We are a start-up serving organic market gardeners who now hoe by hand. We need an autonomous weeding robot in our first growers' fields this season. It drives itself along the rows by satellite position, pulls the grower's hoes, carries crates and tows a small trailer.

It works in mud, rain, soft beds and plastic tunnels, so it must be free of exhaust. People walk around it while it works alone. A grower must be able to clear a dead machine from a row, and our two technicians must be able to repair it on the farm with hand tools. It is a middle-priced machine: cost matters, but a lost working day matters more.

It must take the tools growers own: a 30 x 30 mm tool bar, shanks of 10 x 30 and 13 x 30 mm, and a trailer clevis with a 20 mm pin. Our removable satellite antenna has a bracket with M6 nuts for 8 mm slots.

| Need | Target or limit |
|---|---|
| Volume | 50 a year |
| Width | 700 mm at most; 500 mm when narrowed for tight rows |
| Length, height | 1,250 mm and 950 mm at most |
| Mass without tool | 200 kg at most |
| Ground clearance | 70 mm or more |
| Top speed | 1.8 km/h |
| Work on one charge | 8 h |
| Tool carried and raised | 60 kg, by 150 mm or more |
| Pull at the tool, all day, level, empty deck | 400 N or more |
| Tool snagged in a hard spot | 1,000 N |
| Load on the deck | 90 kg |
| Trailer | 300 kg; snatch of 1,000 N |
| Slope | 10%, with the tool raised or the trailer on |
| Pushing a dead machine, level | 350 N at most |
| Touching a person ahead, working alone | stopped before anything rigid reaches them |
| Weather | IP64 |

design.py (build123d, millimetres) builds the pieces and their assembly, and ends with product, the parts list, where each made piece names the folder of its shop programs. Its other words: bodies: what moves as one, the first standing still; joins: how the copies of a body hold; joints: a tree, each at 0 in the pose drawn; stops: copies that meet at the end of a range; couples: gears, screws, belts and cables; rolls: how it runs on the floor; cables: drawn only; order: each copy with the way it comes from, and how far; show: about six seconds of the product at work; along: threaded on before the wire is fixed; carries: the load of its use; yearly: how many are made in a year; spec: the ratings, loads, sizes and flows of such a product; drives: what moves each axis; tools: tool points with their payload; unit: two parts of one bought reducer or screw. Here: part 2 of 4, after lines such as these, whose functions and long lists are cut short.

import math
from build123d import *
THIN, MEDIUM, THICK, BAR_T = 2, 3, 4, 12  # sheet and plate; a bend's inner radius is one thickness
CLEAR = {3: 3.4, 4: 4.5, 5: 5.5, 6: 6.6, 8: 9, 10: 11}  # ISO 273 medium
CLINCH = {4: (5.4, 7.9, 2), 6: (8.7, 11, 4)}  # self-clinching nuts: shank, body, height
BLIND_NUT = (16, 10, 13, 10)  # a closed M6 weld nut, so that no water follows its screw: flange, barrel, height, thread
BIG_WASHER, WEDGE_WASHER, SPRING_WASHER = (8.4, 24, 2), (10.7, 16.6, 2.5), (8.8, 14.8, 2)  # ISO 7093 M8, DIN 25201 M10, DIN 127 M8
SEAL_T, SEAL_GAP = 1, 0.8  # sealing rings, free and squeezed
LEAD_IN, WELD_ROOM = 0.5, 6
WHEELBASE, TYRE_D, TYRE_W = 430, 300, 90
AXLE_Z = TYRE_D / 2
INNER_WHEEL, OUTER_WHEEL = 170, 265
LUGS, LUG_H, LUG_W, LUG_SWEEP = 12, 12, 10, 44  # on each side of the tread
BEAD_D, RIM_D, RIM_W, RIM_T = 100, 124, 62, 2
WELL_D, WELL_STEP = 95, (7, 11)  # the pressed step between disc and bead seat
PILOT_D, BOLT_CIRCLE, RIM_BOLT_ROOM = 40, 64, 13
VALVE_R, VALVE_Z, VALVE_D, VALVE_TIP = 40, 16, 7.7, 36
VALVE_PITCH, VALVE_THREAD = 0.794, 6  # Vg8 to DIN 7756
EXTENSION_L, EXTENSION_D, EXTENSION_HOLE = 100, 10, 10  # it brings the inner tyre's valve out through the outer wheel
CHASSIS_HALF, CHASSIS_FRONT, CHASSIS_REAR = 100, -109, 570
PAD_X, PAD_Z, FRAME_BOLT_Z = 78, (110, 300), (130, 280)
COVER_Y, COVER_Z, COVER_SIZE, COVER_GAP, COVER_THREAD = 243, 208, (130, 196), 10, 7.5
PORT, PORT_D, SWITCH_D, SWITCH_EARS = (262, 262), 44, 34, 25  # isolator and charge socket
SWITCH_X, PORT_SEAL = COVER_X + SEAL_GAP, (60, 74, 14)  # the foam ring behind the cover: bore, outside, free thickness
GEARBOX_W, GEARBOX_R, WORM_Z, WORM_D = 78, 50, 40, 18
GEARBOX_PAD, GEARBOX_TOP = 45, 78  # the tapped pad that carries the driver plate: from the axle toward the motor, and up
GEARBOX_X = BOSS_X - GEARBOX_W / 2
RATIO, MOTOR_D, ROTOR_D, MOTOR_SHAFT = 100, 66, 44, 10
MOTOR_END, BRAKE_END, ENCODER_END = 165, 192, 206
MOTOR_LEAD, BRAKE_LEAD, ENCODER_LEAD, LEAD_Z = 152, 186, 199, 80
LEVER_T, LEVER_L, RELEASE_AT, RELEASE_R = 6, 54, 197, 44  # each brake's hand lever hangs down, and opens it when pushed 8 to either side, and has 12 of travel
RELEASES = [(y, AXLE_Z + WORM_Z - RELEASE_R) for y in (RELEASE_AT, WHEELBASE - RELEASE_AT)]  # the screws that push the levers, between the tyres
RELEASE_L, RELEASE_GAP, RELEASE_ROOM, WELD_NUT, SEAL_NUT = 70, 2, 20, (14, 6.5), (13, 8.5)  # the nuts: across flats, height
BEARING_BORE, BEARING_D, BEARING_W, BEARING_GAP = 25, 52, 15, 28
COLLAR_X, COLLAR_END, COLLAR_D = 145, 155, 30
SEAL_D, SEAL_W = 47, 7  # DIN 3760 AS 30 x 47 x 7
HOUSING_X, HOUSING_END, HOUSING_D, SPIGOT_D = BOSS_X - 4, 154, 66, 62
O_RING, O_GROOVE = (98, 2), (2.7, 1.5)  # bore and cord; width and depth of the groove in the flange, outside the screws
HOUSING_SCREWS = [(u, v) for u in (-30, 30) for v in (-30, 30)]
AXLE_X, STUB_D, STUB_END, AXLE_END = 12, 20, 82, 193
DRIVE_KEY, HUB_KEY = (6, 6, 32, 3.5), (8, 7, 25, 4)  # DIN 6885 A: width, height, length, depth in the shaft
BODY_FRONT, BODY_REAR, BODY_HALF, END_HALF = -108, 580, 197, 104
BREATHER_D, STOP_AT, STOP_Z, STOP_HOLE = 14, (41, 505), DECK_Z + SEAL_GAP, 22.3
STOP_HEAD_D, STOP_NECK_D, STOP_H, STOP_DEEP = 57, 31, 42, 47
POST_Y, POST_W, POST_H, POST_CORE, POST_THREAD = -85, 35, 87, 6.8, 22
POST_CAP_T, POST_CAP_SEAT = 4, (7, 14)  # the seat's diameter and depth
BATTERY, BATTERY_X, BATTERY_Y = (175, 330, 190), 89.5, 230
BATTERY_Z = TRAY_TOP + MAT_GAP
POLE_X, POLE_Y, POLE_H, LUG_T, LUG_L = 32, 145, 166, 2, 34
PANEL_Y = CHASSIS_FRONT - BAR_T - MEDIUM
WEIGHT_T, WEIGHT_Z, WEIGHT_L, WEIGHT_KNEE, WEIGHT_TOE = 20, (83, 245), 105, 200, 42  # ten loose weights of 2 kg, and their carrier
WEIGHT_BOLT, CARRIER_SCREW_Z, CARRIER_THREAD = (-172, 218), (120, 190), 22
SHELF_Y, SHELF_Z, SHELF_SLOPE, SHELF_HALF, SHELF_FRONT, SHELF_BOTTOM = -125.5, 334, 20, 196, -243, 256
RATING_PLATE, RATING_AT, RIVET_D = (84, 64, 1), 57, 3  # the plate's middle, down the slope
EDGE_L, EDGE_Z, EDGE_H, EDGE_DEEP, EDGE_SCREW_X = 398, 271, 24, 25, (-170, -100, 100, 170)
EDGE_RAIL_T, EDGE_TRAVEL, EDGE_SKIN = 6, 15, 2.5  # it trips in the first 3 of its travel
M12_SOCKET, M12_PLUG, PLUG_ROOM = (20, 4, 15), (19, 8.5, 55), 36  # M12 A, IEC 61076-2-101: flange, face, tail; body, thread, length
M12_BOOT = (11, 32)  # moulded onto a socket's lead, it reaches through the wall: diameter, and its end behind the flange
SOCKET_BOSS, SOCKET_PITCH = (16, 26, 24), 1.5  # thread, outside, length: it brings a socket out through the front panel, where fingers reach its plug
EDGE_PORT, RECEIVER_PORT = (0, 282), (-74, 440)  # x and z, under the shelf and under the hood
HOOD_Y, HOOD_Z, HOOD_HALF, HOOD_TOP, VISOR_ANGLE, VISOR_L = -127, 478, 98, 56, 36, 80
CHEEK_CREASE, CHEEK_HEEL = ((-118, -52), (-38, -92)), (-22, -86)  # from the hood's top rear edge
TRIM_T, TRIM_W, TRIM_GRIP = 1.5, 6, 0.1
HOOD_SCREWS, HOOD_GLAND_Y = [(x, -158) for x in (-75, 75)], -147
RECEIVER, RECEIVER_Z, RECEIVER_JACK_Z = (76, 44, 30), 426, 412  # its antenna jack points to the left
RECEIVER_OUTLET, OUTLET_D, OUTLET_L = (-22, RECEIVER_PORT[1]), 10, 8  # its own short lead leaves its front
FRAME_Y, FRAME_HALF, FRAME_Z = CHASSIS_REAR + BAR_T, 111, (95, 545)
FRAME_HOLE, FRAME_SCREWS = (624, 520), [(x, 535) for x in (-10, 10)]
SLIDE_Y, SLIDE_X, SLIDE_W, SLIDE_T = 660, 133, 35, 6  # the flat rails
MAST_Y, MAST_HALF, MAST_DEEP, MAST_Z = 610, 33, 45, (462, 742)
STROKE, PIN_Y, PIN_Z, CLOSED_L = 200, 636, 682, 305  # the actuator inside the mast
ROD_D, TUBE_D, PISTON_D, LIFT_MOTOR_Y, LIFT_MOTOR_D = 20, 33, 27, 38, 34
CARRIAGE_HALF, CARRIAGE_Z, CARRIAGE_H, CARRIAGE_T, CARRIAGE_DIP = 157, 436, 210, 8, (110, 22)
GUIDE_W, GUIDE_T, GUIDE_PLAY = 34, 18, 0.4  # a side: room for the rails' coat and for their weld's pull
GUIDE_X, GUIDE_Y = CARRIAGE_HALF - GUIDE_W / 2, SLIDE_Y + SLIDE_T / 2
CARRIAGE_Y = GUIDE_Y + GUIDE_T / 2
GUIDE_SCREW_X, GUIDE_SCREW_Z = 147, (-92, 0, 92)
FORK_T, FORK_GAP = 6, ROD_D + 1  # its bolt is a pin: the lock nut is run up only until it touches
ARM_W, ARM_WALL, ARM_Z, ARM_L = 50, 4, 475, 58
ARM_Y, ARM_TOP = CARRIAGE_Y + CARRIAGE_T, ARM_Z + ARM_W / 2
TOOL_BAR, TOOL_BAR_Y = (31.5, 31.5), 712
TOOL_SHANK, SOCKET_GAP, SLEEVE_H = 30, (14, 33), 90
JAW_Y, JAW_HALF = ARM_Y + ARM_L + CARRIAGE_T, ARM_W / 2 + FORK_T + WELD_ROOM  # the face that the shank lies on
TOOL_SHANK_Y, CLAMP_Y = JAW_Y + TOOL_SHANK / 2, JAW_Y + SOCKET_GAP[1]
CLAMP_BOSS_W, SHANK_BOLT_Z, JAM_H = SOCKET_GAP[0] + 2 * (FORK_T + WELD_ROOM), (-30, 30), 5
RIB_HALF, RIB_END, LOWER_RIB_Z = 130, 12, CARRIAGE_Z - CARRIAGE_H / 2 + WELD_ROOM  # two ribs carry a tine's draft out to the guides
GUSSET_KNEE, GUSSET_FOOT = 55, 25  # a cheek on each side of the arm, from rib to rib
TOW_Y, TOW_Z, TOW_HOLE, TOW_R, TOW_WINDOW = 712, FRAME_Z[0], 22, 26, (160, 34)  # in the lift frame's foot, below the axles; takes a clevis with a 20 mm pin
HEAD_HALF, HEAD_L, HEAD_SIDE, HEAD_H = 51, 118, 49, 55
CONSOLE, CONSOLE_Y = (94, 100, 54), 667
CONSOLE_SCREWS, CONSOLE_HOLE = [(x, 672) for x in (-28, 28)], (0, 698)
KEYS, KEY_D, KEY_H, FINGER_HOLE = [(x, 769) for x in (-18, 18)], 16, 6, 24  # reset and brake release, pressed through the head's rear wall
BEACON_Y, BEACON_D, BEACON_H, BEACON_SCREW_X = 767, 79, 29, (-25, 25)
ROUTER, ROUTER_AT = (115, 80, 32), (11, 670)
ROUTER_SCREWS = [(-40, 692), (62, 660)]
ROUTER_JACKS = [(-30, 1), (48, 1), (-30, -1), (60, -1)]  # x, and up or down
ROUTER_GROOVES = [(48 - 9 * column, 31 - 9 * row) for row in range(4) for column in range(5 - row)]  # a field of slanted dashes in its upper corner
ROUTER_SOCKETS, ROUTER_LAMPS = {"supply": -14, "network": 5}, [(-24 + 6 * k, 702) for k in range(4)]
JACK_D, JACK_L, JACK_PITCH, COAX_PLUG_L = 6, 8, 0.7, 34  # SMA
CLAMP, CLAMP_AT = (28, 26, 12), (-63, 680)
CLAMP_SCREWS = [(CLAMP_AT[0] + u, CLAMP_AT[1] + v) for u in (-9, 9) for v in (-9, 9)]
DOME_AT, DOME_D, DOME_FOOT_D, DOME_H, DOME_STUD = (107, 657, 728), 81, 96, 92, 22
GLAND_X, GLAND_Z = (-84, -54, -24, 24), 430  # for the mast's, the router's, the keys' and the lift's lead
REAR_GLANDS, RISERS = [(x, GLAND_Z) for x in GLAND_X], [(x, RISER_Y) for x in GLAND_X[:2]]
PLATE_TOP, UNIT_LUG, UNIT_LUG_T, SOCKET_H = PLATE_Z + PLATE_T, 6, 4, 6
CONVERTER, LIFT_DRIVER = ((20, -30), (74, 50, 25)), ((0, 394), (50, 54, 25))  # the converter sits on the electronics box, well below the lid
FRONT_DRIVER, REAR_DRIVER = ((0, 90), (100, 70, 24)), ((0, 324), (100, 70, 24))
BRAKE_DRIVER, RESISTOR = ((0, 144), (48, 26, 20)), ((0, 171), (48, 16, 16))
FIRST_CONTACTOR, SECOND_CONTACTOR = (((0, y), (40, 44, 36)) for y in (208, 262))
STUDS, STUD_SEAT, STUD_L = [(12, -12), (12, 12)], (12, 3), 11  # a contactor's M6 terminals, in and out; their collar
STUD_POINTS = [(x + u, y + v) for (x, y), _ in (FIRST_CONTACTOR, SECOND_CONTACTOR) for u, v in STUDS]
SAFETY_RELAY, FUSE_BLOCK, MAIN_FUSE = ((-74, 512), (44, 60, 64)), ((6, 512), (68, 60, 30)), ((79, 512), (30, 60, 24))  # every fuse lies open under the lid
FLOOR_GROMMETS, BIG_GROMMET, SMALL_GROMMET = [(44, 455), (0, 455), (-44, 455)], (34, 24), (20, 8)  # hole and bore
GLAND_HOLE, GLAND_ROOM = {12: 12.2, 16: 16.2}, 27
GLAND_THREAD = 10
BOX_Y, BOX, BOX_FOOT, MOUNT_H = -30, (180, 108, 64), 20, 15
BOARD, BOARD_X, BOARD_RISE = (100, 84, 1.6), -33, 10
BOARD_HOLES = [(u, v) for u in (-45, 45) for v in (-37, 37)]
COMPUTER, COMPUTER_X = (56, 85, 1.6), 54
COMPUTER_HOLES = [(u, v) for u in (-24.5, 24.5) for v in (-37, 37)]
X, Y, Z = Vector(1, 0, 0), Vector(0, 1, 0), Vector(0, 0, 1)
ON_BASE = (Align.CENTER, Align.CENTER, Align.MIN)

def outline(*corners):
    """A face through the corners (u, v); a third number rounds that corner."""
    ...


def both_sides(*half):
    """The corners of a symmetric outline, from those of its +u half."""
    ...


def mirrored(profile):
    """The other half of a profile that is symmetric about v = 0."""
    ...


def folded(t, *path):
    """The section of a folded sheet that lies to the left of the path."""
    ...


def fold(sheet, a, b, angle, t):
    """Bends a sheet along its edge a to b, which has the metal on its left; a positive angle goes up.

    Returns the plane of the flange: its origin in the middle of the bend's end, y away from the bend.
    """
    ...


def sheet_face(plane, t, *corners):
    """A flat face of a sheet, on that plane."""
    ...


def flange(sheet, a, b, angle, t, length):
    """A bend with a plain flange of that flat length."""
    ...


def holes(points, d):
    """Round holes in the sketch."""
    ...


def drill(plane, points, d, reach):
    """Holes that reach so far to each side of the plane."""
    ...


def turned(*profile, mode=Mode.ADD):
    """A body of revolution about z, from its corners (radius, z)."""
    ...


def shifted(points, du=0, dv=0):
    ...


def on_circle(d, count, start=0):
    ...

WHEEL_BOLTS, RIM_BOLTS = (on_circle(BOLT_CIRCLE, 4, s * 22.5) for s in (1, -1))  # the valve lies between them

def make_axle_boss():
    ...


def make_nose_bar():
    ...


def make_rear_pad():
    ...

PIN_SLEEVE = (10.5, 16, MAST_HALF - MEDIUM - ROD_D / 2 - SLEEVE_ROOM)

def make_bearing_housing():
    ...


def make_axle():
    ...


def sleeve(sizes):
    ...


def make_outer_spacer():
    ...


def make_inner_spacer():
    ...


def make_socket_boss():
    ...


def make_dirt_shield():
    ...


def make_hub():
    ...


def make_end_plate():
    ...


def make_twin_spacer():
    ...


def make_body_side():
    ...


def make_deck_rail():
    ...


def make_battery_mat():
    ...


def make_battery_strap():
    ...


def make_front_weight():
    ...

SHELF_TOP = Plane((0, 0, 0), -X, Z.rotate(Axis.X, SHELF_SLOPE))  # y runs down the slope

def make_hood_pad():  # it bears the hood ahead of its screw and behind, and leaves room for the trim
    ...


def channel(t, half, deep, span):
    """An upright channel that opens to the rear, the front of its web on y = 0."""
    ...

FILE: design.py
def make_lift_frame():
    with BuildPart() as frame:
        add(channel(THICK, FRAME_HALF, SLIDE_Y - FRAME_Y, FRAME_Z))
        drill(Plane.XZ, [(s * PAD_X, z - FRAME_Z[0]) for s in (1, -1) for z in FRAME_BOLT_Z], CLEAR[10], THICK)
        drill(Plane.XZ, shifted(FRAME_SCREWS, 0, -FRAME_Z[0]), 4, THICK)
        drill(Plane.YZ, shifted([FRAME_HOLE], -FRAME_Y, -FRAME_Z[0]), 10, FRAME_HALF)
        with BuildSketch(Plane.XZ):  # room for the glands
            with Locations(((min(GLAND_X) + max(GLAND_X)) / 2, GLAND_Z - FRAME_Z[0])):
                SlotCenterToCenter(max(GLAND_X) - min(GLAND_X), GLAND_ROOM)
        extrude(amount=THICK, both=True, mode=Mode.SUBTRACT)
    return frame.part


def make_tow_eye():  # it is also the skid that the tail would come down on
    half, hole, side = FRAME_HALF - THICK, TOW_Y - FRAME_Y - THICK, SLIDE_Y - FRAME_Y - THICK - BAR_T
    with BuildPart() as eye:
        with BuildSketch():
            add(outline(*both_sides((half, 0, THICK), (half, side, 4), (TOW_R + 10, hole - TOW_R - 4, 20), (TOW_R - 4, hole + TOW_R, 22))))
            with Locations((0, side / 2)):
                RectangleRounded(*TOW_WINDOW, 10, mode=Mode.SUBTRACT)
            holes([(0, hole)], TOW_HOLE)
        extrude(amount=BAR_T)
    return eye.part


def make_slide_rail():
    with BuildPart() as rail:
        Box(SLIDE_W, SLIDE_T, FRAME_Z[1] - FRAME_Z[0], align=ON_BASE)
    return rail.part


def make_mast_rib():
    half, front = FRAME_HALF - THICK, FRAME_Y + THICK - MAST_Y
    with BuildPart() as rib:
        with BuildSketch():
            add(outline(*both_sides((half, front, THICK), (half, MAST_DEEP), (MAST_HALF, MAST_DEEP), (MAST_HALF, 0, 2 * MEDIUM))))
            holes(shifted(RISERS, 0, -MAST_Y), SMALL_GROMMET[0])
        extrude(amount=MEDIUM)
    return rib.part


def make_mast():
    with BuildPart() as mast:
        add(channel(MEDIUM, MAST_HALF, MAST_DEEP, MAST_Z))
        drill(Plane.YZ, [(PIN_Y - MAST_Y, PIN_Z - MAST_Z[0])], 10.3, MAST_HALF)
    return mast.part


def make_mast_head():
    half, end, back, rise = HEAD_HALF - 2 * MEDIUM, HEAD_L - 2 * MEDIUM, 42, HEAD_H - 4 * MEDIUM
    with BuildPart() as head:
        with BuildSketch():
            Rectangle(2 * half, end, align=(Align.CENTER, Align.MIN))
            holes(shifted(CONSOLE_SCREWS, 0, -MAST_Y), CLEAR[5])
            with Locations((CONSOLE_HOLE[0], CONSOLE_HOLE[1] - MAST_Y)):
                SlotOverall(64, 16, mode=Mode.SUBTRACT)
        extrude(amount=MEDIUM)
        side = (end - MEDIUM) / 2
        for a, b in (((half, 0), (half, 2 * side)), ((-half, 2 * side), (-half, 0))):
            sheet_face(fold(Plane.XY, a, b, 90, MEDIUM), MEDIUM, *both_sides((side, 0), (side, HEAD_SIDE - 2 * MEDIUM, 10)))
        wall = flange(Plane.XY, (back, end), (-back, end), 90, MEDIUM, rise)
        shelf, length = fold(wall, (back, rise), (-back, rise), -90, MEDIUM), BEACON_Y + back - MAST_Y - HEAD_L - MEDIUM
        sheet_face(shelf, MEDIUM, *both_sides((back, 0), (back, length, 30)))
        drill(Plane.XY.offset(HEAD_H), [(x, BEACON_Y - MAST_Y) for x in BEACON_SCREW_X], CLEAR[4], MEDIUM)
        drill(Plane.XY.offset(HEAD_H), [(0, BEACON_Y - MAST_Y)], 9, MEDIUM)
        drill(Plane.XZ.offset(-HEAD_L), shifted(KEYS, 0, -MAST_Z[1]), FINGER_HOLE, MEDIUM)
    return head.part


def make_router_bracket():
    left, right, low = ROUTER_AT[0] - ROUTER[0] / 2, ROUTER_AT[0] + ROUTER[0] / 2, ROUTER_AT[1] - ROUTER[1] / 2
    ear, top, (x, y, _) = CLAMP_AT[0] - 17, DOME_AT[2] - 2 * THICK, DOME_AT
    start, end, y = MAST_HALF + 7, x + 13, y - MAST_Y
    with BuildPart() as bracket:
        with BuildSketch(Plane.XZ):
            add(outline((ear, low + 16, 4), (left, low + 16, 4), (left, low, 4), (right, low, 4), (right, top - 28, 6), (end, top - 3), (end, top), (start, top), (start, top - 12, 3), (left, top - 12, 4), (left, top - 26, 4), (ear, top - 26, 4)))
            holes(ROUTER_SCREWS, 4)
            holes(CLAMP_SCREWS, 3)
        extrude(amount=THICK)
        fold(Plane.XZ, (end, top), (start, top), -90, THICK)
        sheet_face(Plane.XY.offset(DOME_AT[2] - THICK), THICK, (start, THICK), (end, THICK), (x + 26, y + 26, 18), (start, y + 26, 10))
        drill(Plane.XY.offset(DOME_AT[2]), [(x, y)], DOME_STUD + 0.5, THICK)
    return bracket.part


def make_pin_sleeve():
    return sleeve(PIN_SLEEVE)


# ---------------------------------------------------------------- carriage
GUIDE_HOLES = [(GUIDE_SCREW_X - GUIDE_X, z) for z in GUIDE_SCREW_Z]
GROOVE = (SLIDE_X + GUIDE_PLAY - CARRIAGE_HALF + GUIDE_W, SLIDE_T + 2 * GUIDE_PLAY)  # depth, width


def make_carriage_plate():
    top, (ear, dip) = CARRIAGE_H / 2, CARRIAGE_DIP
    with BuildPart() as plate:
        with BuildSketch(Plane.XZ):
            add(outline(*both_sides((CARRIAGE_HALF, -top, 4), (CARRIAGE_HALF, top, 4), (ear, top, 4), (ear, top - dip, 12))))
            holes([(s * GUIDE_SCREW_X, z) for s in (1, -1) for z in GUIDE_SCREW_Z], CLEAR[6])
        extrude(amount=CARRIAGE_T)
    return plate.part


def make_guide():
    with BuildPart() as guide:
        with BuildSketch():
            Rectangle(GUIDE_W, GUIDE_T)
            with Locations((-GUIDE_W / 2, 0)):
                Rectangle(*GROOVE, align=(Align.MIN, Align.CENTER), mode=Mode.SUBTRACT)
        extrude(amount=CARRIAGE_H / 2, both=True)
        drill(Plane.XZ, GUIDE_HOLES, CLEAR[6], GUIDE_T)
    return guide.part


def make_keeper():
    with BuildPart() as keeper:
        with BuildSketch(Plane.XZ):
            RectangleRounded(GUIDE_W, CARRIAGE_H, 4)
            holes(GUIDE_HOLES, CLEAR[6])
        extrude(amount=THICK)
    return keeper.part


def make_fork_lug():
    with BuildPart() as lug:
        with BuildSketch(Plane.YZ):
            add(outline((CARRIAGE_Y - PIN_Y, -42), (CARRIAGE_Y - PIN_Y, 15), (-16, 15, 10), (-16, -13, 10)))
            holes([(0, 0)], 10.3)
        extrude(amount=FORK_T / 2, both=True)
    return lug.part


RELIEF_D = 6  # the corners of the arm's window clear a sharp bar


def relief_points(width, length):
    u, v = (size / 2 - RELIEF_D / 3 for size in (width, length))
    return [(u, v), (-u, v), (-u, -v), (u, -v)]


def window(width, length):
    with BuildSketch() as opening:
        Rectangle(width, length)
        with Locations(*relief_points(width, length)):
            Circle(RELIEF_D / 2)
    return opening.face()


def make_tool_arm():
    with BuildPart() as arm:
        with BuildSketch(Plane.XZ):
            RectangleRounded(ARM_W, ARM_W, 2 * ARM_WALL)
            RectangleRounded(ARM_W - 2 * ARM_WALL, ARM_W - 2 * ARM_WALL, ARM_WALL, mode=Mode.SUBTRACT)
        extrude(amount=-ARM_L)
        extrude(Plane.YZ * Pos(TOOL_BAR_Y - ARM_Y, 0) * window(*TOOL_BAR), ARM_W, both=True, mode=Mode.SUBTRACT)
        drill(Plane.XY.offset(ARM_W / 2), [(0, TOOL_BAR_Y - ARM_Y)], CLEAR[10], ARM_WALL)
    return arm.part


def make_shank_jaw():
    with BuildPart() as jaw:
        with BuildSketch(Plane.XZ):
            RectangleRounded(2 * JAW_HALF, SLEEVE_H, 4)
        extrude(amount=CARRIAGE_T)
    return jaw.part


def make_socket_cheek():
    with BuildPart() as cheek:
        with BuildSketch(Plane.YZ):
            Rectangle(SOCKET_GAP[1], SLEEVE_H, align=(Align.MIN, Align.CENTER))
        extrude(amount=FORK_T / 2, both=True)
    return cheek.part


def make_clamp_boss():
    with BuildPart() as boss:
        with BuildSketch(Plane.XZ):
            RectangleRounded(CLAMP_BOSS_W, SLEEVE_H, 4)
            holes([(0, z) for z in SHANK_BOLT_Z], 10)
        extrude(amount=-BAR_T)
    return boss.part


def make_carriage_rib():  # the tool bar's set bolt is tapped into it
    with BuildPart() as rib:
        with BuildSketch():
            add(outline(*both_sides((RIB_HALF, 0), (RIB_HALF, RIB_END, 4), (JAW_HALF, ARM_L))))
            holes([(0, TOOL_BAR_Y - ARM_Y)], 10)
        extrude(amount=BAR_T)
    return rib.part


def make_lower_rib():
    with BuildPart() as rib:
        with BuildSketch():
            add(outline(*both_sides((RIB_HALF, 0), (RIB_HALF, RIB_END, 4), (JAW_HALF, GUSSET_FOOT + WELD_ROOM, 10))))
        extrude(amount=BAR_T)
    return rib.part


def make_arm_gusset():
    top, foot = ARM_W / 2, LOWER_RIB_Z + BAR_T - ARM_Z
    with BuildPart() as gusset:
        with BuildSketch(Plane.YZ):
            add(outline((0, top), (ARM_L, top), (ARM_L, -GUSSET_KNEE, 20), (GUSSET_FOOT, foot), (0, foot)))
            with Locations((TOOL_BAR_Y - ARM_Y, 0)):
                RectangleRounded(TOOL_BAR[0] + 3, TOOL_BAR[1] + 3, 3, mode=Mode.SUBTRACT)
        extrude(amount=FORK_T / 2, both=True)
    return gusset.part


# ---------------------------------------------------------------- bought: wheels
def make_tyre():
    r, crown, bead, seat, half = TYRE_D / 2, TYRE_D / 2 - LUG_H, BEAD_D / 2, RIM_W / 2, TYRE_W / 2
    with BuildPart() as lug:
        for height, width in ((crown - 32, LUG_W + 9), (r + 1, LUG_W + 2)):
            with BuildSketch(Plane.YZ.offset(height)):
                a, b = LUG_SWEEP / 2, width / 2
                add(outline((a - b, -8), (a + b, -8), (b - a, half + 2), (-a - b, half + 2)))
        loft(ruled=True)
        turned((crown - 4, -9), (r, -9), (r, 16, 100), (r - 6, half), (crown - 12, half), (crown - 28, half - 4), (crown - 16, half - 6), (crown - 6, half - 20), mode=Mode.INTERSECT)
    outside = [(bead, seat - 3), (bead + 3, seat), (bead + 11, seat), (bead + 27, half - 0.5, 30), (crown - 6, half - 0.5, 22), (crown, 14, 60)]
    inside = [(bead, seat - 9), (bead + 11, seat - 6), (bead + 30, half - 7, 24), (crown - 12, half - 7, 18), (crown - 7, 13, 40)]
    with BuildPart() as tyre:
        turned(*outside, *mirrored(outside), *reversed(inside + mirrored(inside)))
        hands = (lug.part.mirror(Plane.XY), lug.part)
        add([hands[k % 2].rotate(Axis.Z, k * 180 / LUGS - 6).mirror(Plane.XY) for k in range(2 * LUGS)])
    return tyre.part


def make_inner_tube():
    inner, outer, half = BEAD_D / 2 + 0.1, TYRE_D / 2 - LUG_H - 7.5, RIM_W / 2 - 9.5
    section = [(inner, half, 2), (inner + 48, half + 16, 30), (outer, half - 2, 22)]
    with BuildPart() as tube:
        turned(*section, *mirrored(section))
        room = [(inner + 2, half - 1.5, 1), (inner + 48, half + 14, 28), (outer - 2, half - 3, 20)]
        turned(*room, *mirrored(room), mode=Mode.SUBTRACT)
        drill(Plane.YZ.offset(inner), [(0, VALVE_Z)], VALVE_D, 3)
    return tube.part


def make_tyre_valve():
    foot = BEAD_D / 2 + 2
    with BuildPart() as valve:
        with BuildLine(Plane.XZ) as stem:
            FilletPolyline((foot, VALVE_Z), (VALVE_R, VALVE_Z), (VALVE_R, VALVE_TIP), radius=VALVE_D - 1)
        with BuildSketch(Plane.YZ.offset(foot)):
            with Locations((0, VALVE_Z)):
                Circle(VALVE_D / 2)
                Circle(1.5, mode=Mode.SUBTRACT)
        sweep(path=stem.line)
    return valve.part


def make_valve_extension():
    with BuildPart() as extension:
        turned(
            (VALVE_D / 2, 0), (EXTENSION_D / 2, 0), (EXTENSION_D / 2, 14), (VALVE_D / 2, 16), (VALVE_D / 2, EXTENSION_L),
            (1.5, EXTENSION_L), (1.5, VALVE_THREAD), (VALVE_D / 2, VALVE_THREAD),
        )
    return extension.part


def make_valve_cap():
    r, top = EXTENSION_D / 2, VALVE_THREAD + 3
    with BuildPart() as cap:
        turned((VALVE_D / 2, 0), (r, 0), (r, top, 1.5), (0, top), (0, VALVE_THREAD), (VALVE_D / 2, VALVE_THREAD))
    return cap.part


def rim_half(valve):
    bead, seat = BEAD_D / 2, RIM_W / 2
    wheel_bolts, rim_bolts = (WHEEL_BOLTS, RIM_BOLTS)[:: 1 if valve else -1]  # the plain half is fitted upside down
    with BuildPart() as rim:
        with BuildSketch(Plane.XZ):
            add(folded(RIM_T, (PILOT_D / 2, 0), (WELL_D / 2, 0), (WELL_D / 2, WELL_STEP[0]), (bead, WELL_STEP[1]), (bead, seat), (RIM_D / 2 - 3, seat), (RIM_D / 2, seat + 5)))
        revolve(axis=Axis.Z)
        drill(Plane.XY, wheel_bolts, CLEAR[8], RIM_T)
        drill(Plane.XY, rim_bolts, 6.2, RIM_T)
        drill(Plane.XY, [(-VALVE_R, 0)], EXTENSION_HOLE, RIM_T)
        if valve:
            drill(Plane.YZ.offset(bead), [(0, VALVE_Z)], VALVE_D + 1, 2 * RIM_T)
    return rim.part


def hexagon(flats, z, height):
    """A hexagon with its top corners turned off."""
    r = flats / math.sqrt(3)
    prism = Solid.extrude(Pos(0, 0, z) * outline(*on_circle(2 * r, 6)), Z * height)
    cone = Solid.revolve(Plane.XZ * outline((0, z), (r + 0.1, z), (r + 0.1, z + height - 0.6 * (r + 0.1 - 0.48 * flats)), (0.48 * flats, z + height), (0, z + height)), 360, Axis.Z)
    add(prism & cone)


def make_rim_bolt():
    with BuildPart() as bolt:
        hexagon(10, RIM_T, 5)
        turned((0, -RIM_T), (3, -RIM_T), (3, RIM_T + 6), (2.4, RIM_T + 6.6), (0, RIM_T + 6.6))
        with BuildSketch(Plane.XY.offset(-RIM_T)):
            RegularPolygon(5, 6, major_radius=False)
        extrude(amount=-4)
    return bolt.part


# ---------------------------------------------------------------- bought: gear motor and axle parts
ALONG_MOTOR = Plane((0, 0, WORM_Z), X, Y)  # in the gearbox: z runs along the motor's shaft
MOTOR_START, SHAFT_BORE = GEARBOX_R + 8, MOTOR_SHAFT / 2 + 0.05
WHEEL_HUB_D, WHEEL_HUB_L, WORM_WHEEL_D, WORM_WHEEL_W = 35, 69, 61, 20


def make_gearbox():  # the spur stage between the worm and the hollow shaft is not drawn
    half = GEARBOX_W / 2
    with BuildPart() as box:
        with BuildSketch(Plane.YZ):
            RectangleRounded(2 * GEARBOX_R, 2 * GEARBOX_R, 16)
        extrude(amount=half, both=True)
        with Locations(ALONG_MOTOR):
            Cylinder(26, 2 * GEARBOX_R + 2)
        with Locations(ALONG_MOTOR.offset(GEARBOX_R)):
            Cylinder(MOTOR_D / 2 + 3, MOTOR_START - GEARBOX_R, align=ON_BASE)
        with Locations((0, GEARBOX_PAD, WORM_Z)):
            Cylinder(9, GEARBOX_TOP - WORM_Z, align=ON_BASE)
        drill(Plane.XY.offset(GEARBOX_TOP), [(0, GEARBOX_PAD)], 6, 14)
        drill(Plane.YZ, [(0, 0)], WORM_WHEEL_D + 3, WORM_WHEEL_W / 2 + 0.1)
        drill(Plane.YZ, [(0, 0)], WHEEL_HUB_D + 0.1, half)
        drill(ALONG_MOTOR, [(0, 0)], WORM_D + 2, 26)
        drill(ALONG_MOTOR.offset(14), [(0, 0)], 2 * SHAFT_BORE, GEARBOX_R)
        for s in (1, -1):
            drill(Plane.YZ.offset(s * half), [(0, 0)], SPIGOT_D, 4.5)
            drill(Plane.YZ.offset(s * half), HOUSING_SCREWS, 8, 18)
    return box.part


def make_worm_wheel():
    with BuildPart() as wheel:
        Cylinder(WHEEL_HUB_D / 2, WHEEL_HUB_L)
        Cylinder(WORM_WHEEL_D / 2, WORM_WHEEL_W)
        drill(Plane.XY, [(0, 0)], STUB_D, WHEEL_HUB_L)
        Box(STUB_D / 2 + 2.8, DRIVE_KEY[0], WHEEL_HUB_L, align=(Align.MIN, Align.CENTER, Align.CENTER), mode=Mode.SUBTRACT)
    return wheel.part

def make_motor_rotor():
    """Shaft with worm, armature, commutator, brake disc and encoder magnet."""
    with BuildPart() as rotor:
        for d, start, end in ((MOTOR_SHAFT, -35, ENCODER_END - 6), (WORM_D, -25.9, 25.9), (ROTOR_D, 72, 135), (22, 138, 155), (48, 176, 180), (16, 196, ENCODER_END - 6)):
            with Locations((0, 0, start)):
                Cylinder(d / 2, end - start, align=ON_BASE)
    return rotor.part


def lead_outlet(z, r, d):
    with Locations(Plane((0, -r, z), X, -Y)):
        Cylinder(d / 2, LEAD_Z - WORM_Z - r, align=ON_BASE)


def make_motor_stator():
    r, gap = MOTOR_D / 2, ROTOR_D / 2 + 0.5
    with BuildPart() as stator:
        turned((SHAFT_BORE, MOTOR_START), (r, MOTOR_START), (r, MOTOR_END, 3), (SHAFT_BORE, MOTOR_END), (SHAFT_BORE, MOTOR_END - 7), (r - 3, MOTOR_END - 7), (r - 3, 136), (gap, 136), (gap, MOTOR_START + 8), (SHAFT_BORE, MOTOR_START + 8))
        lead_outlet(MOTOR_LEAD, r - 2, 12)
    return stator.part


def make_motor_brake():  # its hand lever is drawn at rest, as one with the housing
    root, tip = BRAKE_END - 10, RELEASE_AT + 7
    with BuildPart() as brake:
        turned((SHAFT_BORE, MOTOR_END), (29, MOTOR_END), (29, BRAKE_END, 2), (SHAFT_BORE, BRAKE_END), (SHAFT_BORE, 180.2), (25, 180.2), (25, 175.8), (SHAFT_BORE, 175.8))
        lead_outlet(BRAKE_LEAD, 26, 7)
        with BuildSketch(Plane.YZ):
            add(outline((27, root), (LEVER_L, root, 4), (LEVER_L, tip, 4), (2 * RELEASE_R - LEVER_L, tip, 4), (2 * RELEASE_R - LEVER_L, BRAKE_END - 3), (27, BRAKE_END - 3)))
        extrude(amount=LEVER_T / 2, both=True)
    return brake.part


def make_motor_encoder():
    with BuildPart() as encoder:
        turned((10, BRAKE_END), (23, BRAKE_END), (23, ENCODER_END, 1.5), (0, ENCODER_END), (0, ENCODER_END - 4), (10, ENCODER_END - 4))
        lead_outlet(ENCODER_LEAD, 20, 9)
    return encoder.part


def ring(bore, outside, height):
    with BuildPart() as part:
        with BuildSketch():
            Circle(outside / 2)
            holes([(0, 0)], bore)
        extrude(amount=height)
    return part.part


def make_bearing_inner_ring():
    with BuildPart() as inner:
        add(ring(BEARING_BORE, 33.6, BEARING_W))
        chamfer(inner.edges().filter_by(GeomType.CIRCLE).sort_by(SortBy.RADIUS)[:2], 1)
    return inner.part


def make_shaft_seal():
    r, outer = COLLAR_D / 2, SEAL_D / 2
    with BuildPart() as seal:
        turned((r, 0.3), (r + 1.5, 0), (outer - 0.6, 0), (outer, 0.7), (outer, SEAL_W - 0.7), (outer - 0.6, SEAL_W), (outer - 2.4, SEAL_W), (outer - 2.4, 2), (r + 2.4, 2), (r + 2.4, SEAL_W - 0.4), (r + 1.6, SEAL_W - 0.4), (r, 5), (r + 1.4, 1.6), (r, 0.7))
    return seal.part


def make_housing_o_ring():
    with BuildPart() as seal:
        Torus(sum(O_RING) / 2, O_RING[1] / 2)
    return seal.part


def circlip(groove, side, width, gap):
    """A DIN 471 ring (side 1) or a DIN 472 ring (side -1), sprung into its groove."""
    r = groove[0] / 2
    with BuildPart() as clip:
        with BuildSketch():
            Circle(max(r, r + side * width))
            holes([(0, 0)], 2 * min(r, r + side * width))
            Rectangle(gap, 2 * r, align=(Align.CENTER, Align.MAX), mode=Mode.SUBTRACT)
            holes([p for a in (-20, 20) for p in on_circle(2 * r + side * width, 1, a - 90)], width / 2)
        extrude(amount=groove[2])
    return clip.part


def parallel_key(width, height, length, _):
    with BuildPart() as key:
        with BuildSketch():
            SlotOverall(length, width)
        extrude(amount=height)
        chamfer(key.faces().sort_by(Axis.Z)[0].edges() + key.faces().sort_by(Axis.Z)[-1].edges(), 0.3)
    return key.part


# ---------------------------------------------------------------- bought: lift actuator
def make_actuator_housing():
    case, end, piston = (-14, -44), 17 - CLOSED_L, -50
    with BuildPart() as housing:
        with BuildSketch(Plane.XY.offset(case[1])):
            with Locations((0, LIFT_MOTOR_Y / 2)):
                SlotCenterToCenter(LIFT_MOTOR_Y, 44, rotation=90)
        extrude(amount=case[0] - case[1])
        fillet(housing.edges().group_by(Axis.Z)[0] + housing.edges().group_by(Axis.Z)[-1], 2.5)
        with BuildSketch(Plane.YZ):
            add(outline(*both_sides((10, case[0]), (10, 10, 9))))
            holes([(0, 0)], 10.1)
        extrude(amount=ROD_D / 2, both=True)
        with Locations((0, LIFT_MOTOR_Y, case[0])):
            Cylinder(5, 12, align=ON_BASE)
        turned((0, case[1]), (TUBE_D / 2, case[1]), (TUBE_D / 2, end + 14), (TUBE_D / 2 + 1.5, end + 14), (TUBE_D / 2 + 1.5, end), (ROD_D / 2 + 0.1, end), (ROD_D / 2 + 0.1, piston - 8 - STROKE), (PISTON_D / 2 + 0.1, piston - 8 - STROKE), (PISTON_D / 2 + 0.1, piston), (0, piston))
    return housing.part


def make_actuator_motor():
    with BuildPart() as motor:
        turned((0, 0), (LIFT_MOTOR_D / 2, 0), (LIFT_MOTOR_D / 2, -70, 3), (0, -70))
    return motor.part


def make_actuator_rod():
    top = CLOSED_L - 50
    with BuildPart() as rod:
        turned((0, -11), (ROD_D / 2 - 2, -11), (ROD_D / 2, -9), (ROD_D / 2, top - 8), (PISTON_D / 2, top - 8), (PISTON_D / 2, top), (0, top))
        drill(Plane.YZ, [(0, 0)], 10.1, ROD_D)
    return rod.part


# ---------------------------------------------------------------- bought: electrics
DRIVER_SOCKETS = {"motor a": (38, 2), "motor b": (-38, 2), "encoder a": (36, -18), "encoder b": (-36, -18), "supply": (0, 20), "can in": (-12, -20), "can out": (12, -20)}
CONTACTOR_SOCKETS = {"coil": (-13, 11), "tap": (-13, -11)}


def rows_of_three(across, along, *names):
    """Sockets at these pitches, row by row from the front right."""
    last = (len(names) - 1) // 3
    return {name: (across * (k % 3 - 1), along * (k // 3 - last / 2)) for k, name in enumerate(names)}


SOCKETS = {  # the keyed sockets on top of each unit
    CONVERTER: {"in": (26, 0), "loop": (10, 8), "out": (-22, 8)},
    FRONT_DRIVER: DRIVER_SOCKETS,
    REAR_DRIVER: {name: (-u, -v) for name, (u, v) in DRIVER_SOCKETS.items()},
    LIFT_DRIVER: {"can out": (-16, -18), "supply": (0, -18), "motor": (16, -18), "stop": (-16, 6), "can in": (16, 6)},
    BRAKE_DRIVER: {"in": (0, 0), "front left": (18, -6), "front right": (-18, -6), "rear left": (18, 6), "rear right": (-18, 6)},
    RESISTOR: {"lead": (0, 0)},
    FIRST_CONTACTOR: CONTACTOR_SOCKETS,
    SECOND_CONTACTOR: CONTACTOR_SOCKETS,
    SAFETY_RELAY: rows_of_three(14, 15, "pilot", "edge", "brakes", "status", "second", "first", "stop", "keys", "drives", "supply"),
    FUSE_BLOCK: rows_of_three(24, 20, "charge minus", "converter", "logic", "lift", "rear", "traction", "relay", "front", "minus"),
    MAIN_FUSE: {"in": (0, 20), "out": (-7, -14), "charge": (7, -14)},
}


def case_with_lugs(width, length, height):
    with BuildSketch() as lugs:
        SlotCenterToCenter(width + 2 * UNIT_LUG, 2 * UNIT_LUG - 1)
        holes([(s * (width / 2 + UNIT_LUG), 0) for s in (1, -1)], CLEAR[4])
    extrude(lugs.sketch, UNIT_LUG_T)
    sheet_face(Plane.XY, height, *both_sides((width / 2, -length / 2, 3), (width / 2, length / 2, 3)))


def electric_unit(unit):
    width, length, height = unit[1]
    with BuildPart() as case:
        case_with_lugs(width, length, height)
        chamfer(case.faces().sort_by(Axis.Z)[-1].edges(), 1)
        with BuildSketch(Plane.XY.offset(height)):
            with Locations(*SOCKETS[unit].values()):
                add(outline((-5, -5), (5, -5), (5, 3), (3, 5), (-5, 5)))
        extrude(amount=SOCKET_H)
    return case.part


def make_contactor():
    height, (collar, rise) = FIRST_CONTACTOR[1][2], STUD_SEAT
    with BuildPart() as contactor:
        add(electric_unit(FIRST_CONTACTOR))
        with Locations(*[(u, v, height) for u, v in STUDS]):
            Cylinder(collar / 2, rise, align=ON_BASE)
            Cylinder(3, rise + STUD_L, align=ON_BASE)
    return contactor.part


def make_receiver():
    with BuildPart() as receiver:
        case_with_lugs(*RECEIVER)
        fillet(receiver.faces().sort_by(Axis.Z)[-1].edges(), 2)
        with Locations(Plane((RECEIVER[0] / 2, RECEIVER_JACK_Z - RECEIVER_Z, PANEL_Y - THICK - HOOD_GLAND_Y), Y, X)):
            Cylinder(JACK_D / 2, JACK_L, align=ON_BASE)
        with Locations((RECEIVER_OUTLET[0], RECEIVER_OUTLET[1] - RECEIVER_Z, RECEIVER[2])):
            Cylinder(OUTLET_D / 2, OUTLET_L, align=ON_BASE)
    return receiver.part


COMPUTER_PLUGS, PLUG_H = {"supply": (-8, 34), "receiver": (10, 34), "link": (-20, 0), "network": (-20, 18)}, 9


def make_computer():
    with BuildPart() as computer:
        with BuildSketch():
            RectangleRounded(*COMPUTER[:2], 3)
            holes(COMPUTER_HOLES, 3.2)
        extrude(amount=COMPUTER[2])
        with Locations(*COMPUTER_PLUGS.values()):
            Box(10, 10, PLUG_H, align=ON_BASE)
        with Locations((6, -4)):
            Box(32, 40, 5, align=ON_BASE)
            with GridLocations(5, 0, 7, 1):
                Box(2, 40, 16, align=ON_BASE)
    return computer.part


def make_battery():
    width, length, height = BATTERY
    poles = [(POLE_X - BATTERY_X, s * POLE_Y) for s in (1, -1)]
    with BuildPart() as battery:
        Box(*BATTERY, align=ON_BASE)
        fillet(battery.edges().filter_by(Axis.Z), 8)
        fillet(battery.faces().sort_by(Axis.Z)[-1].edges(), 4)
        with BuildSketch(Plane.XY.offset(POLE_H - 4)):
            with Locations(*[(-width / 2, s * length / 2) for s in (1, -1)]):
                RectangleRounded(110, 80, 8)
        extrude(amount=height, mode=Mode.SUBTRACT)
        with Locations(*[(u, v, POLE_H - 4) for u, v in poles]):
            Cylinder(9, 4, align=ON_BASE)
        drill(Plane.XY.offset(POLE_H), poles, 8, 14)
    return battery.part


def cable_lug(d):
    with BuildPart() as lug:
        with BuildSketch():
            Circle(d / 2 + 4)
            Rectangle(7, LUG_L / 2, align=(Align.CENTER, Align.MIN))
            holes([(0, 0)], d + 0.4)
        extrude(amount=LUG_T)
        with Locations(Plane((0, 13, 4), X, Y)):
            Cylinder(4.6, LUG_L - 13, align=ON_BASE)
    return lug.part


def make_terminal_cover():  # it grips the bolt's head
    seat = LUG_T + SPRING_WASHER[2]
    with BuildPart() as cover:
        for grow, top, mode in ((2, seat + 7.3, Mode.ADD), (0, seat + 5.3, Mode.SUBTRACT)):
            with BuildSketch(Plane.XY.offset(-3)):
                Circle(10 + grow)
                Rectangle(11 + 2 * grow, LUG_L, align=(Align.CENTER, Align.MIN))
            extrude(amount=top + 3, mode=mode)
        turned((7, seat + 1), (9, seat + 1), (9, seat + 6), (7, seat + 6))
    return cover.part


SWITCH_DEEP, PILOT_AT = 22, 11
TERMINAL, TERMINAL_AT, TERMINAL_BORE = 12, 8, (7.5, 8)  # a screw terminal takes its wire from behind, so both pass the port in the wall


def switch_flange():
    with BuildSketch() as plate:
        Circle(SWITCH_D / 2 + 3)
        SlotCenterToCenter(2 * SWITCH_EARS, 11)
        holes([(s * SWITCH_EARS, 0) for s in (1, -1)], CLEAR[4])
    return plate.face()


def panel_body():
    """What the isolator and the charge socket share: a flange with two ears, a barrel and two terminals behind it."""
    extrude(switch_flange(), UNIT_LUG_T)
    turned((0, 0), (SWITCH_D / 2, 0), (SWITCH_D / 2, 1 - SWITCH_DEEP), (SWITCH_D / 2 - 1, -SWITCH_DEEP), (0, -SWITCH_DEEP))
    poles = [(0, s * TERMINAL_AT) for s in (1, -1)]
    with Locations(*[(u, v, -SWITCH_DEEP - TERMINAL / 2) for u, v in poles]):
        Box(TERMINAL, TERMINAL, TERMINAL)
        with Locations(Plane((-TERMINAL / 2, 0, 0), Y, -X)):  # its clamping screw
            Cylinder(4, 3, align=ON_BASE)
    drill(Plane.XY.offset(-SWITCH_DEEP - TERMINAL), poles, *TERMINAL_BORE)


def make_isolator():
    with BuildPart() as switch:
        panel_body()
        turned((0, 0), (16, 0), (15, 11, 2), (0, 11))
        with BuildSketch():
            SlotOverall(36, 10, rotation=90)
        extrude(amount=24)
        fillet(switch.faces().sort_by(Axis.Z)[-1].edges(), 2)
    return switch.part


def make_charge_socket():
    with BuildPart() as socket:
        panel_body()
        turned((0, 0), (15, 0), (15, 8), (17, 8), (17, 16, 3), (0, 16))
        with Locations((PILOT_AT, 0, -SWITCH_DEEP - TERMINAL / 2)):
            Box(6, 6, TERMINAL)
    return socket.part


def make_stop_body():
    with BuildPart() as body:
        turned((0, -13), (11, -13), (11, 0), (STOP_NECK_D / 2, 0), (STOP_NECK_D / 2, 16), (9, 16), (9, 6), (0, 6))
    return body.part


def make_stop_head():
    r = STOP_HEAD_D / 2
    with BuildPart() as head:
        turned((0, 11), (8.9, 11), (8.9, 21), (STOP_NECK_D / 2 + 0.2, 21), (STOP_NECK_D / 2 + 0.2, 13), (STOP_NECK_D / 2 + 1.7, 13), (STOP_NECK_D / 2 + 2.5, 26, 3), (r, 28, 2), (r, STOP_H - 4, 4), (r / 2, STOP_H, 30), (0, STOP_H))
    return head.part


def make_stop_contacts():
    with BuildPart() as contacts:
        with Locations((0, 0, -16)):
            Box(29, 29, 6)
        with Locations((0, 0, -STOP_DEEP)):
            with GridLocations(10, 0, 2, 1):
                Box(9.7, 38, STOP_DEEP - 19, align=ON_BASE)
    return contacts.part


def make_edge_rail():
    with BuildPart() as rail:
        Box(EDGE_L - 6, EDGE_H - 2, EDGE_RAIL_T, align=ON_BASE)
        drill(Plane.XY, [(x, 0) for x in EDGE_SCREW_X], 4, EDGE_RAIL_T)
    return rail.part


def make_safety_edge():
    half = EDGE_H / 2
    with BuildPart() as edge:
        with BuildSketch(Plane.YZ):
            add(outline(*both_sides((half, 0.5), (half, EDGE_DEEP - 10, 6), (half - 4, EDGE_DEEP, 7))))
        extrude(amount=EDGE_L / 2, both=True)
        fillet(edge.faces().filter_by(Axis.X).edges().filter_by(lambda e: e.center().Z > 1), 0.8)
        Box(EDGE_L - 6, EDGE_H - 2, EDGE_RAIL_T, align=ON_BASE, mode=Mode.SUBTRACT)
        drill(Plane.YZ, [(0, EDGE_DEEP - EDGE_SKIN - EDGE_TRAVEL / 2)], EDGE_TRAVEL, EDGE_L / 2 - 3)
    return edge.part


def m12_socket():  # its contacts are not drawn
    (flange, face, tail), floor, (boot, end) = M12_SOCKET, M12_SOCKET[1] - 9, M12_BOOT
    with BuildPart() as socket:
        turned((0, -end), (boot / 2, -end, 1.5), (boot / 2, -tail), (7.3, -tail), (8, 0.7 - tail), (8, 0), (flange / 2, 0), (flange / 2, face, 0.4), (6, face), (6, floor), (4.2, floor), (4.2, face - 0.5), (0, face - 0.5))
    return socket.part


def m12_plug():  # its pins are not drawn, and its ring is drawn as one with its body
    body, reach, length = M12_PLUG
    with BuildPart() as plug:
        turned(
            (0, reach + 0.5), (4.35, reach + 0.5), (4.35, 0), (5.6, 0), (6, 0.4), (6, reach), (10, reach), (10, 14), (body / 2, 14),
            (body / 2, length - 10), (body / 2 - 0.8, length - 10), (body / 2 - 0.8, length, 2), (0, length),
        )
    return plug.part


def make_hood_trim():
    lean, depth = math.degrees(math.atan2(CHEEK_HEEL[0], CHEEK_HEEL[1] + 2 * THIN)) + 180, -CHEEK_HEEL[1] - 2

    def band(grow, start, end):
        r = 2 * THIN + grow
        outer = outline(*both_sides((HOOD_HALF + grow, -depth), (HOOD_HALF + grow, grow, r)))
        inner = outline(*both_sides((HOOD_HALF - THIN - grow, -depth - 1), (HOOD_HALF - THIN - grow, -THIN - grow, THIN - grow)))
        shell = Solid.extrude(Plane.XZ.offset(-TRIM_W) * (outer - inner), -Y * 50)
        run = (depth - 2 * THIN) * math.tan(math.radians(lean))
        strip = outline((start, TRIM_W), (start, -2 * THIN), (start - run, -depth), (end - run, -depth), (end, -2 * THIN), (end, TRIM_W))
        return shell & Solid.extrude(Plane.YZ.offset(-2 * HOOD_HALF) * strip, X * 4 * HOOD_HALF)

    with BuildPart() as trim:
        add(band(TRIM_T, TRIM_T, -TRIM_W))
        add(band(-TRIM_GRIP, 0, -TRIM_W - 1), mode=Mode.SUBTRACT)
    return trim.part


def make_console():
    with BuildPart() as box:
        with BuildSketch():
            RectangleRounded(*CONSOLE[:2], 4)
        extrude(amount=CONSOLE[2])
        fillet(box.edges().group_by(Axis.Z)[0] + box.edges().group_by(Axis.Z)[-1], 3)
        with BuildSketch(Plane.XY.offset(CONSOLE[2] - 12)):  # the seam of its cover
            Rectangle(*CONSOLE[:2])
            RectangleRounded(CONSOLE[0] - 1.2, CONSOLE[1] - 1.2, 3.4, mode=Mode.SUBTRACT)
        extrude(amount=0.6, mode=Mode.SUBTRACT)
        with Locations(*[Plane((x, CONSOLE[1] / 2, z - MAST_Z[1] - MEDIUM), X, Y) for x, z in KEYS]):
            Cylinder(KEY_D / 2, KEY_H, align=ON_BASE)
        drill(Plane.XY, shifted(CONSOLE_SCREWS, 0, -CONSOLE_Y), 5, 15)
    return box.part


def make_beacon():
    r = BEACON_D / 2
    with BuildPart() as beacon:
        turned((0, 0), (r, 0), (r, 6, 1), (r - 3, 6), (r - 4.5, BEACON_H - 2, 7), (r / 2, BEACON_H, 40), (0, BEACON_H))
        with PolarLocations(r - 3, 24):  # the lens's flutes
            with Locations((0, 0, 7)):
                Cylinder(1.4, 12, align=ON_BASE, mode=Mode.SUBTRACT)
        drill(Plane.XY, [(x, 0) for x in BEACON_SCREW_X], 4, 11)
    return beacon.part


def make_dome_antenna():
    r, foot = DOME_D / 2, DOME_FOOT_D / 2
    with BuildPart() as dome:
        turned((0, -16), (DOME_STUD / 2, -16), (DOME_STUD / 2, 0), (foot, 0, 1), (foot, 11, 3), (r + 1, 14, 2), (r - 1, DOME_H - 3, 16), (r / 3, DOME_H, 40), (0, DOME_H))
    return dome.part


def make_router():
    screws = shifted(ROUTER_SCREWS, -ROUTER_AT[0], -ROUTER_AT[1])
    with BuildPart() as router:
        with BuildSketch():
            RectangleRounded(*ROUTER[:2], 6)
        extrude(amount=ROUTER[2])
        fillet(router.edges().group_by(Axis.Z)[-1], 3)
        with BuildSketch(Plane.XY.offset(ROUTER[2])):  # slanted cooling grooves, and the lamps' windows
            with Locations(*ROUTER_GROOVES):
                SlotOverall(10, 2, rotation=45)
            with Locations(*shifted(ROUTER_LAMPS, -ROUTER_AT[0], -ROUTER_AT[1])):
                Circle(1.5)
        extrude(amount=-1, mode=Mode.SUBTRACT)
        drill(Plane.XY, screws, CLEAR[4], ROUTER[2])
        drill(Plane.XY.offset(ROUTER[2]), screws, 9, 6)
        with Locations(*[Plane((x - ROUTER_AT[0], s * ROUTER[1] / 2, ROUTER[2] / 2), X, s * Y) for x, s in ROUTER_JACKS]):
            Cylinder(JACK_D / 2, JACK_L, align=ON_BASE)
        with Locations(*[Plane((x - ROUTER_AT[0], -ROUTER[1] / 2, ROUTER[2] / 2), X, -Y) for x in ROUTER_SOCKETS.values()]):
            Cylinder(6, SOCKET_H, align=ON_BASE)
    return router.part


def make_coax_plug():
    with BuildPart() as plug:
        hexagon(8, 2, 8)
        turned((0, 3), (3.6, 3), (3.6, COAX_PLUG_L - 8), (2.8, COAX_PLUG_L), (0, COAX_PLUG_L))
        drill(Plane.XY, [(0, 0)], JACK_D, JACK_L)
    return plug.part


def make_cable_clamp():
    with BuildPart() as clamp:
        with BuildSketch():
            RectangleRounded(*CLAMP[:2], 2)
            holes(shifted(CLAMP_SCREWS, -CLAMP_AT[0], -CLAMP_AT[1]), CLEAR[3])
        extrude(amount=CLAMP[2])
        drill(Plane.XZ, [(0, CLAMP[2] / 2)], 6, CLAMP[1])
    return clamp.part


# ---------------------------------------------------------------- bought: fittings and fasteners
def gland(d, flats, bore):
    with BuildPart() as body:
        hexagon(flats, 0, 4.5)
        hexagon(flats, 6, 9)
        turned((0, -GLAND_THREAD), (d / 2 - 0.7, -GLAND_THREAD), (d / 2, 0.7 - GLAND_THREAD), (d / 2, 6), (flats / 2 - 0.4, 6), (flats / 2 - 0.4, 22, 3), (0, 22))
        drill(Plane.XY, [(0, 0)], bore, 22)
    return body.part


def nut(d, flats, height, collar=0):
    with BuildPart() as part:
        hexagon(flats, 0, height)
        if collar:  # the nylon insert's seat
            turned((0, height), (0.46 * flats, height), (0.4 * flats, height + collar), (0, height + collar))
        drill(Plane.XY, [(0, 0)], d, height + collar)
    return part.part


def make_terminal_nut():  # DIN 6923 M6; its teeth are not drawn
    with BuildPart() as part:
        hexagon(10, 0, 6)
        turned((0, 0), (7.1, 0), (7.1, 1.1), (5, 2), (0, 2))
        drill(Plane.XY, [(0, 0)], 6, 6)
    return part.part


def make_weld_nut():  # DIN 928 M8, as welded down
    with BuildPart() as part:
        with BuildSketch():
            RectangleRounded(WELD_NUT[0], WELD_NUT[0], 1)
            holes([(0, 0)], 8)
        extrude(amount=WELD_NUT[1])
    return part.part


def grommet(hole, bore, t):
    r, lip = hole / 2 + 2.5, t - 1
    with BuildPart() as part:
        turned((bore / 2, lip), (r, lip, 0.8), (r, 0), (hole / 2, 0), (hole / 2, -t), (r, -t), (r, -t - lip, 0.8), (bore / 2, -t - lip))
    return part.part


def make_breather():
    r, neck = BREATHER_D / 2 + 2.5, BREATHER_D / 2
    with BuildPart() as breather:
        turned((0, 9), (r, 9, 3.6), (r, 0), (neck, 0), (neck, -MEDIUM), (r, -MEDIUM), (r, -MEDIUM - 2, 0.8), (4, -MEDIUM - 2), (4, 7), (0, 7))
    return breather.part


def make_switch_seal():
    with BuildPart() as seal:
        extrude(switch_flange(), SEAL_T)
        drill(Plane.XY, [(0, 0)], SWITCH_D, SEAL_T)
    return seal.part


def make_rubber_mount():
    with BuildPart() as mount:
        turned((0, -10), (2, -10), (2, 0), (7.5, 0), (7.5, 1.5), (6.5, MOUNT_H / 2, 20), (7.5, MOUNT_H - 1.5), (7.5, MOUNT_H), (2, MOUNT_H), (2, MOUNT_H - 6), (0, MOUNT_H - 6))
    return mount.part


def make_cover_stud():  # welded on, so that no hole goes through the wall
    with BuildPart() as stud:
        turned((0, 0), (4.5, 0), (4.5, 1), (4, 1), (4, COVER_GAP), (0, COVER_GAP))
        drill(Plane.XY.offset(COVER_GAP), [(0, 0)], 5, COVER_THREAD)
    return stud.part


def make_post_cap():  # its barbs are drawn as pressed in; free, they are 0.6 larger across
    with BuildPart() as cap:
        with BuildSketch():
            RectangleRounded(POST_W, POST_W, 2)
        extrude(amount=POST_CAP_T)
        fillet(cap.edges().group_by(Axis.Z)[-1], 1)
        r = POST_CAP_SEAT[0] / 2 + 0.04
        barbs = [corner for z in (-1, -4, -7) for corner in ((r - 0.7, z), (r, z), (r, z - 1.2))]
        turned((0, 0), (r - 0.7, 0), *barbs, (r - 1, -10), (0, -10))
    return cap.part


def shank(d, length):
    tip = min(0.12 * d, 0.6)
    turned((0, 0), (d / 2, 0), (d / 2, tip - length), (d / 2 - tip, -length), (0, -length))


def key_socket(flats, top, depth):
    extrude(Pos(0, 0, top) * outline(*on_circle(2 * flats / math.sqrt(3), 6)), -depth, mode=Mode.SUBTRACT)


def cap_screw(d, length):  # ISO 4762
    head, key = {3: (5.5, 2.5), 4: (7, 3), 5: (8.5, 4), 6: (10, 5), 8: (13, 6), 10: (16, 8)}[d]
    with BuildPart() as screw:
        turned((0, 0), (head / 2, 0), (head / 2, 0.9 * d), (0.45 * head, d), (0, d))
        shank(d, length)
        key_socket(key, d, 0.55 * d)
    return screw.part


def button_screw(d, length):  # ISO 7380
    head, key = {3: (5.7, 2), 4: (7.6, 2.5), 5: (9.5, 3), 6: (10.5, 4), 8: (14, 5)}[d]
    with BuildPart() as screw:
        turned((0, 0), (head / 2, 0), (head / 2, 0.08 * d), (0.4 * head, 0.38 * d, 0.4 * d), (0.24 * head, 0.55 * d), (0, 0.55 * d))
        shank(d, length)
        key_socket(key, 0.55 * d, 0.33 * d)
    return screw.part


def hex_bolt(d, length):  # ISO 4017
    flats, height = {8: (13, 5.3), 10: (16, 6.4)}[d]
    with BuildPart() as bolt:
        hexagon(flats, 0, height)
        shank(d, length)
    return bolt.part


def make_rivet():
    r, head, grip = RIVET_D / 2, 2.65, MEDIUM + RATING_PLATE[2]
    with BuildPart() as rivet:
        with BuildSketch(Plane.XZ):
            with BuildLine():
                Polyline((head, 0), (r, 0), (r, -grip), (head, -grip))
                RadiusArc((head, -grip), (0, -grip - 1.8), 2.85)
                Line((0, -grip - 1.8), (0, 1.8))
                RadiusArc((0, 1.8), (head, 0), 2.85)
            make_face()
        revolve(axis=Axis.Z)
    return rivet.part


def clinch_nut(d):
    neck, body, height = CLINCH[d]
    with BuildPart() as part:
        turned((d / 2, -0.9), (neck / 2, -0.9), (neck / 2, 0), (body / 2, 0), (body / 2, height), (d / 2, height))
    return part.part


def make_blind_nut():  # as welded down
    foot, barrel, height, depth = BLIND_NUT
    with BuildPart() as part:
        turned((3, 0), (foot / 2, 0), (foot / 2, THIN), (barrel / 2, THIN), (barrel / 2, height, 1), (0, height), (0, depth + 1), (3, depth))
    return part.part


# ---------------------------------------------------------------- places
def aim(point, way=Z, across=None):
    """A place whose z axis points that way."""
    return Location(Plane(point, across or (Y if abs(way.X) > 0.5 else X), way))


def at_height(points, z, way=Z):
    return [aim((x, y, z), way) for x, y in points]


def at_depth(points, y, way):
    return [aim((x, y, z), way) for x, z in points]


SIDES = (1, -1)  # left, right
CORNER_NAMES = ("front left", "front right", "rear left", "rear right")
CORNERS = [(s, y) for y in (0, WHEELBASE) for s in SIDES]
AXLES = [aim((0, y, AXLE_Z), s * X) for s, y in CORNERS]
GEARBOXES = [Location((s * GEARBOX_X, y, AXLE_Z), (0, 0, 180 if y else 0)) for s, y in CORNERS]
MOTORS = [place * Location(ALONG_MOTOR) for place in GEARBOXES]


def on_axles(*lengths, points=((0, 0),), turn=Location()):
    return [axle * Pos(u, v, x) * turn for axle in AXLES for x in lengths for u, v in points]


FLIP = Rot(180, 0, 0)
WHEELS = [axle * Pos(0, 0, x) * turn for axle in AXLES for x, turn in ((INNER_WHEEL, Location()), (OUTER_WHEEL, Rot(0, 0, 180)))]
VALVES = [wheel * Pos(VALVE_R, 0, VALVE_TIP - VALVE_THREAD) for wheel in WHEELS]
TYRES = [aim((s * x, y, AXLE_Z), X, Z) for s, y in CORNERS for x in (INNER_WHEEL, OUTER_WHEEL)]
SWITCHES = [aim((s * SWITCH_X, *PORT), s * X) for s in SIDES]
POLES = [aim((s * POLE_X, BATTERY_Y + e * POLE_Y, BATTERY_Z + POLE_H), Z, e * X) for e in (-1, 1) for s in SIDES]
BOARD_SEATS = shifted(BOARD_HOLES, BOARD_X, BOX_Y) + shifted(COMPUTER_HOLES, COMPUTER_X, BOX_Y)
GUIDE_SCREWS = [(s * GUIDE_SCREW_X, CARRIAGE_Z + z) for s in SIDES for z in GUIDE_SCREW_Z]
FRAME_BOLTS = [(s * PAD_X, z) for s in SIDES for z in FRAME_BOLT_Z]
ROD_Z, ROUTER_Y, HEAD_TOP = PIN_Z - CLOSED_L, MAST_Y - THICK, MAST_Z[1] + MEDIUM
JACKS = [aim((x, ROUTER_Y - ROUTER[2] / 2, ROUTER_AT[1] + s * ROUTER[1] / 2), s * Z) for x, s in ROUTER_JACKS]
SET_BOLTS = [aim((0, TOOL_BAR_Y, ARM_TOP)), *[aim((0, CLAMP_Y, ARM_Z + z), Y) for z in SHANK_BOLT_Z]]
RELEASE_AXES = [aim((0, y, z), s * X) for y, z in RELEASES for s in SIDES]
STUD_SEATS = [aim((*point, PLATE_TOP + FIRST_CONTACTOR[1][2] + STUD_SEAT[1]), Z, s * X) for point, s in zip(STUD_POINTS, (-1, -1, 1, 1))]
SOCKET_BOSSES = at_depth([EDGE_PORT], CHASSIS_FRONT, -Y) + at_depth([RECEIVER_PORT], BODY_FRONT, -Y)
EDGE_SEAT, RECEIVER_SEAT = (p * Pos(0, 0, SOCKET_BOSS[2] + SEAL_GAP) for p in SOCKET_BOSSES)
EDGE_MATE, RECEIVER_MATE = (p * Pos(0, 0, M12_SOCKET[1] - M12_PLUG[1]) for p in (EDGE_SEAT, RECEIVER_SEAT))
RECEIVER_JACK = aim((RECEIVER[0] / 2, HOOD_GLAND_Y, RECEIVER_JACK_Z), X)
WEIGHT_ENDS = [aim((s * 5.5 * WEIGHT_T, *WEIGHT_BOLT), s * X) for s in SIDES]
RATING = Pos(0, SHELF_Y, SHELF_Z) * Location(SHELF_TOP) * Pos(0, RATING_AT)

if __name__ == "__main__":
    # made pieces with several copies
    nose_bar, rear_pad, body_side, deck_rail = make_nose_bar(), make_rear_pad(), make_body_side(), make_deck_rail()
    boss, housing, axle = make_axle_boss(), make_bearing_housing(), make_axle()
    outer_spacer, inner_spacer, shield = make_outer_spacer(), make_inner_spacer(), make_dirt_shield()

    hub, end_plate, twin_spacer = make_hub(), make_end_plate(), make_twin_spacer()
    mat, strap, weight, hood_pad = make_battery_mat(), make_battery_strap(), make_front_weight(), make_hood_pad()
    slide_rail, mast_rib, pin_sleeve = make_slide_rail(), make_mast_rib(), make_pin_sleeve()
    socket_boss, socket_cheek = make_socket_boss(), make_socket_cheek()
    guide, keeper, fork_lug, arm_gusset = make_guide(), make_keeper(), make_fork_lug(), make_arm_gusset()
    # wheels and drives
    tyre, inner_tube, rim_bolt = make_tyre(), make_inner_tube(), make_rim_bolt()
    tyre_valve, valve_extension, valve_cap = make_tyre_valve(), make_valve_extension(), make_valve_cap()
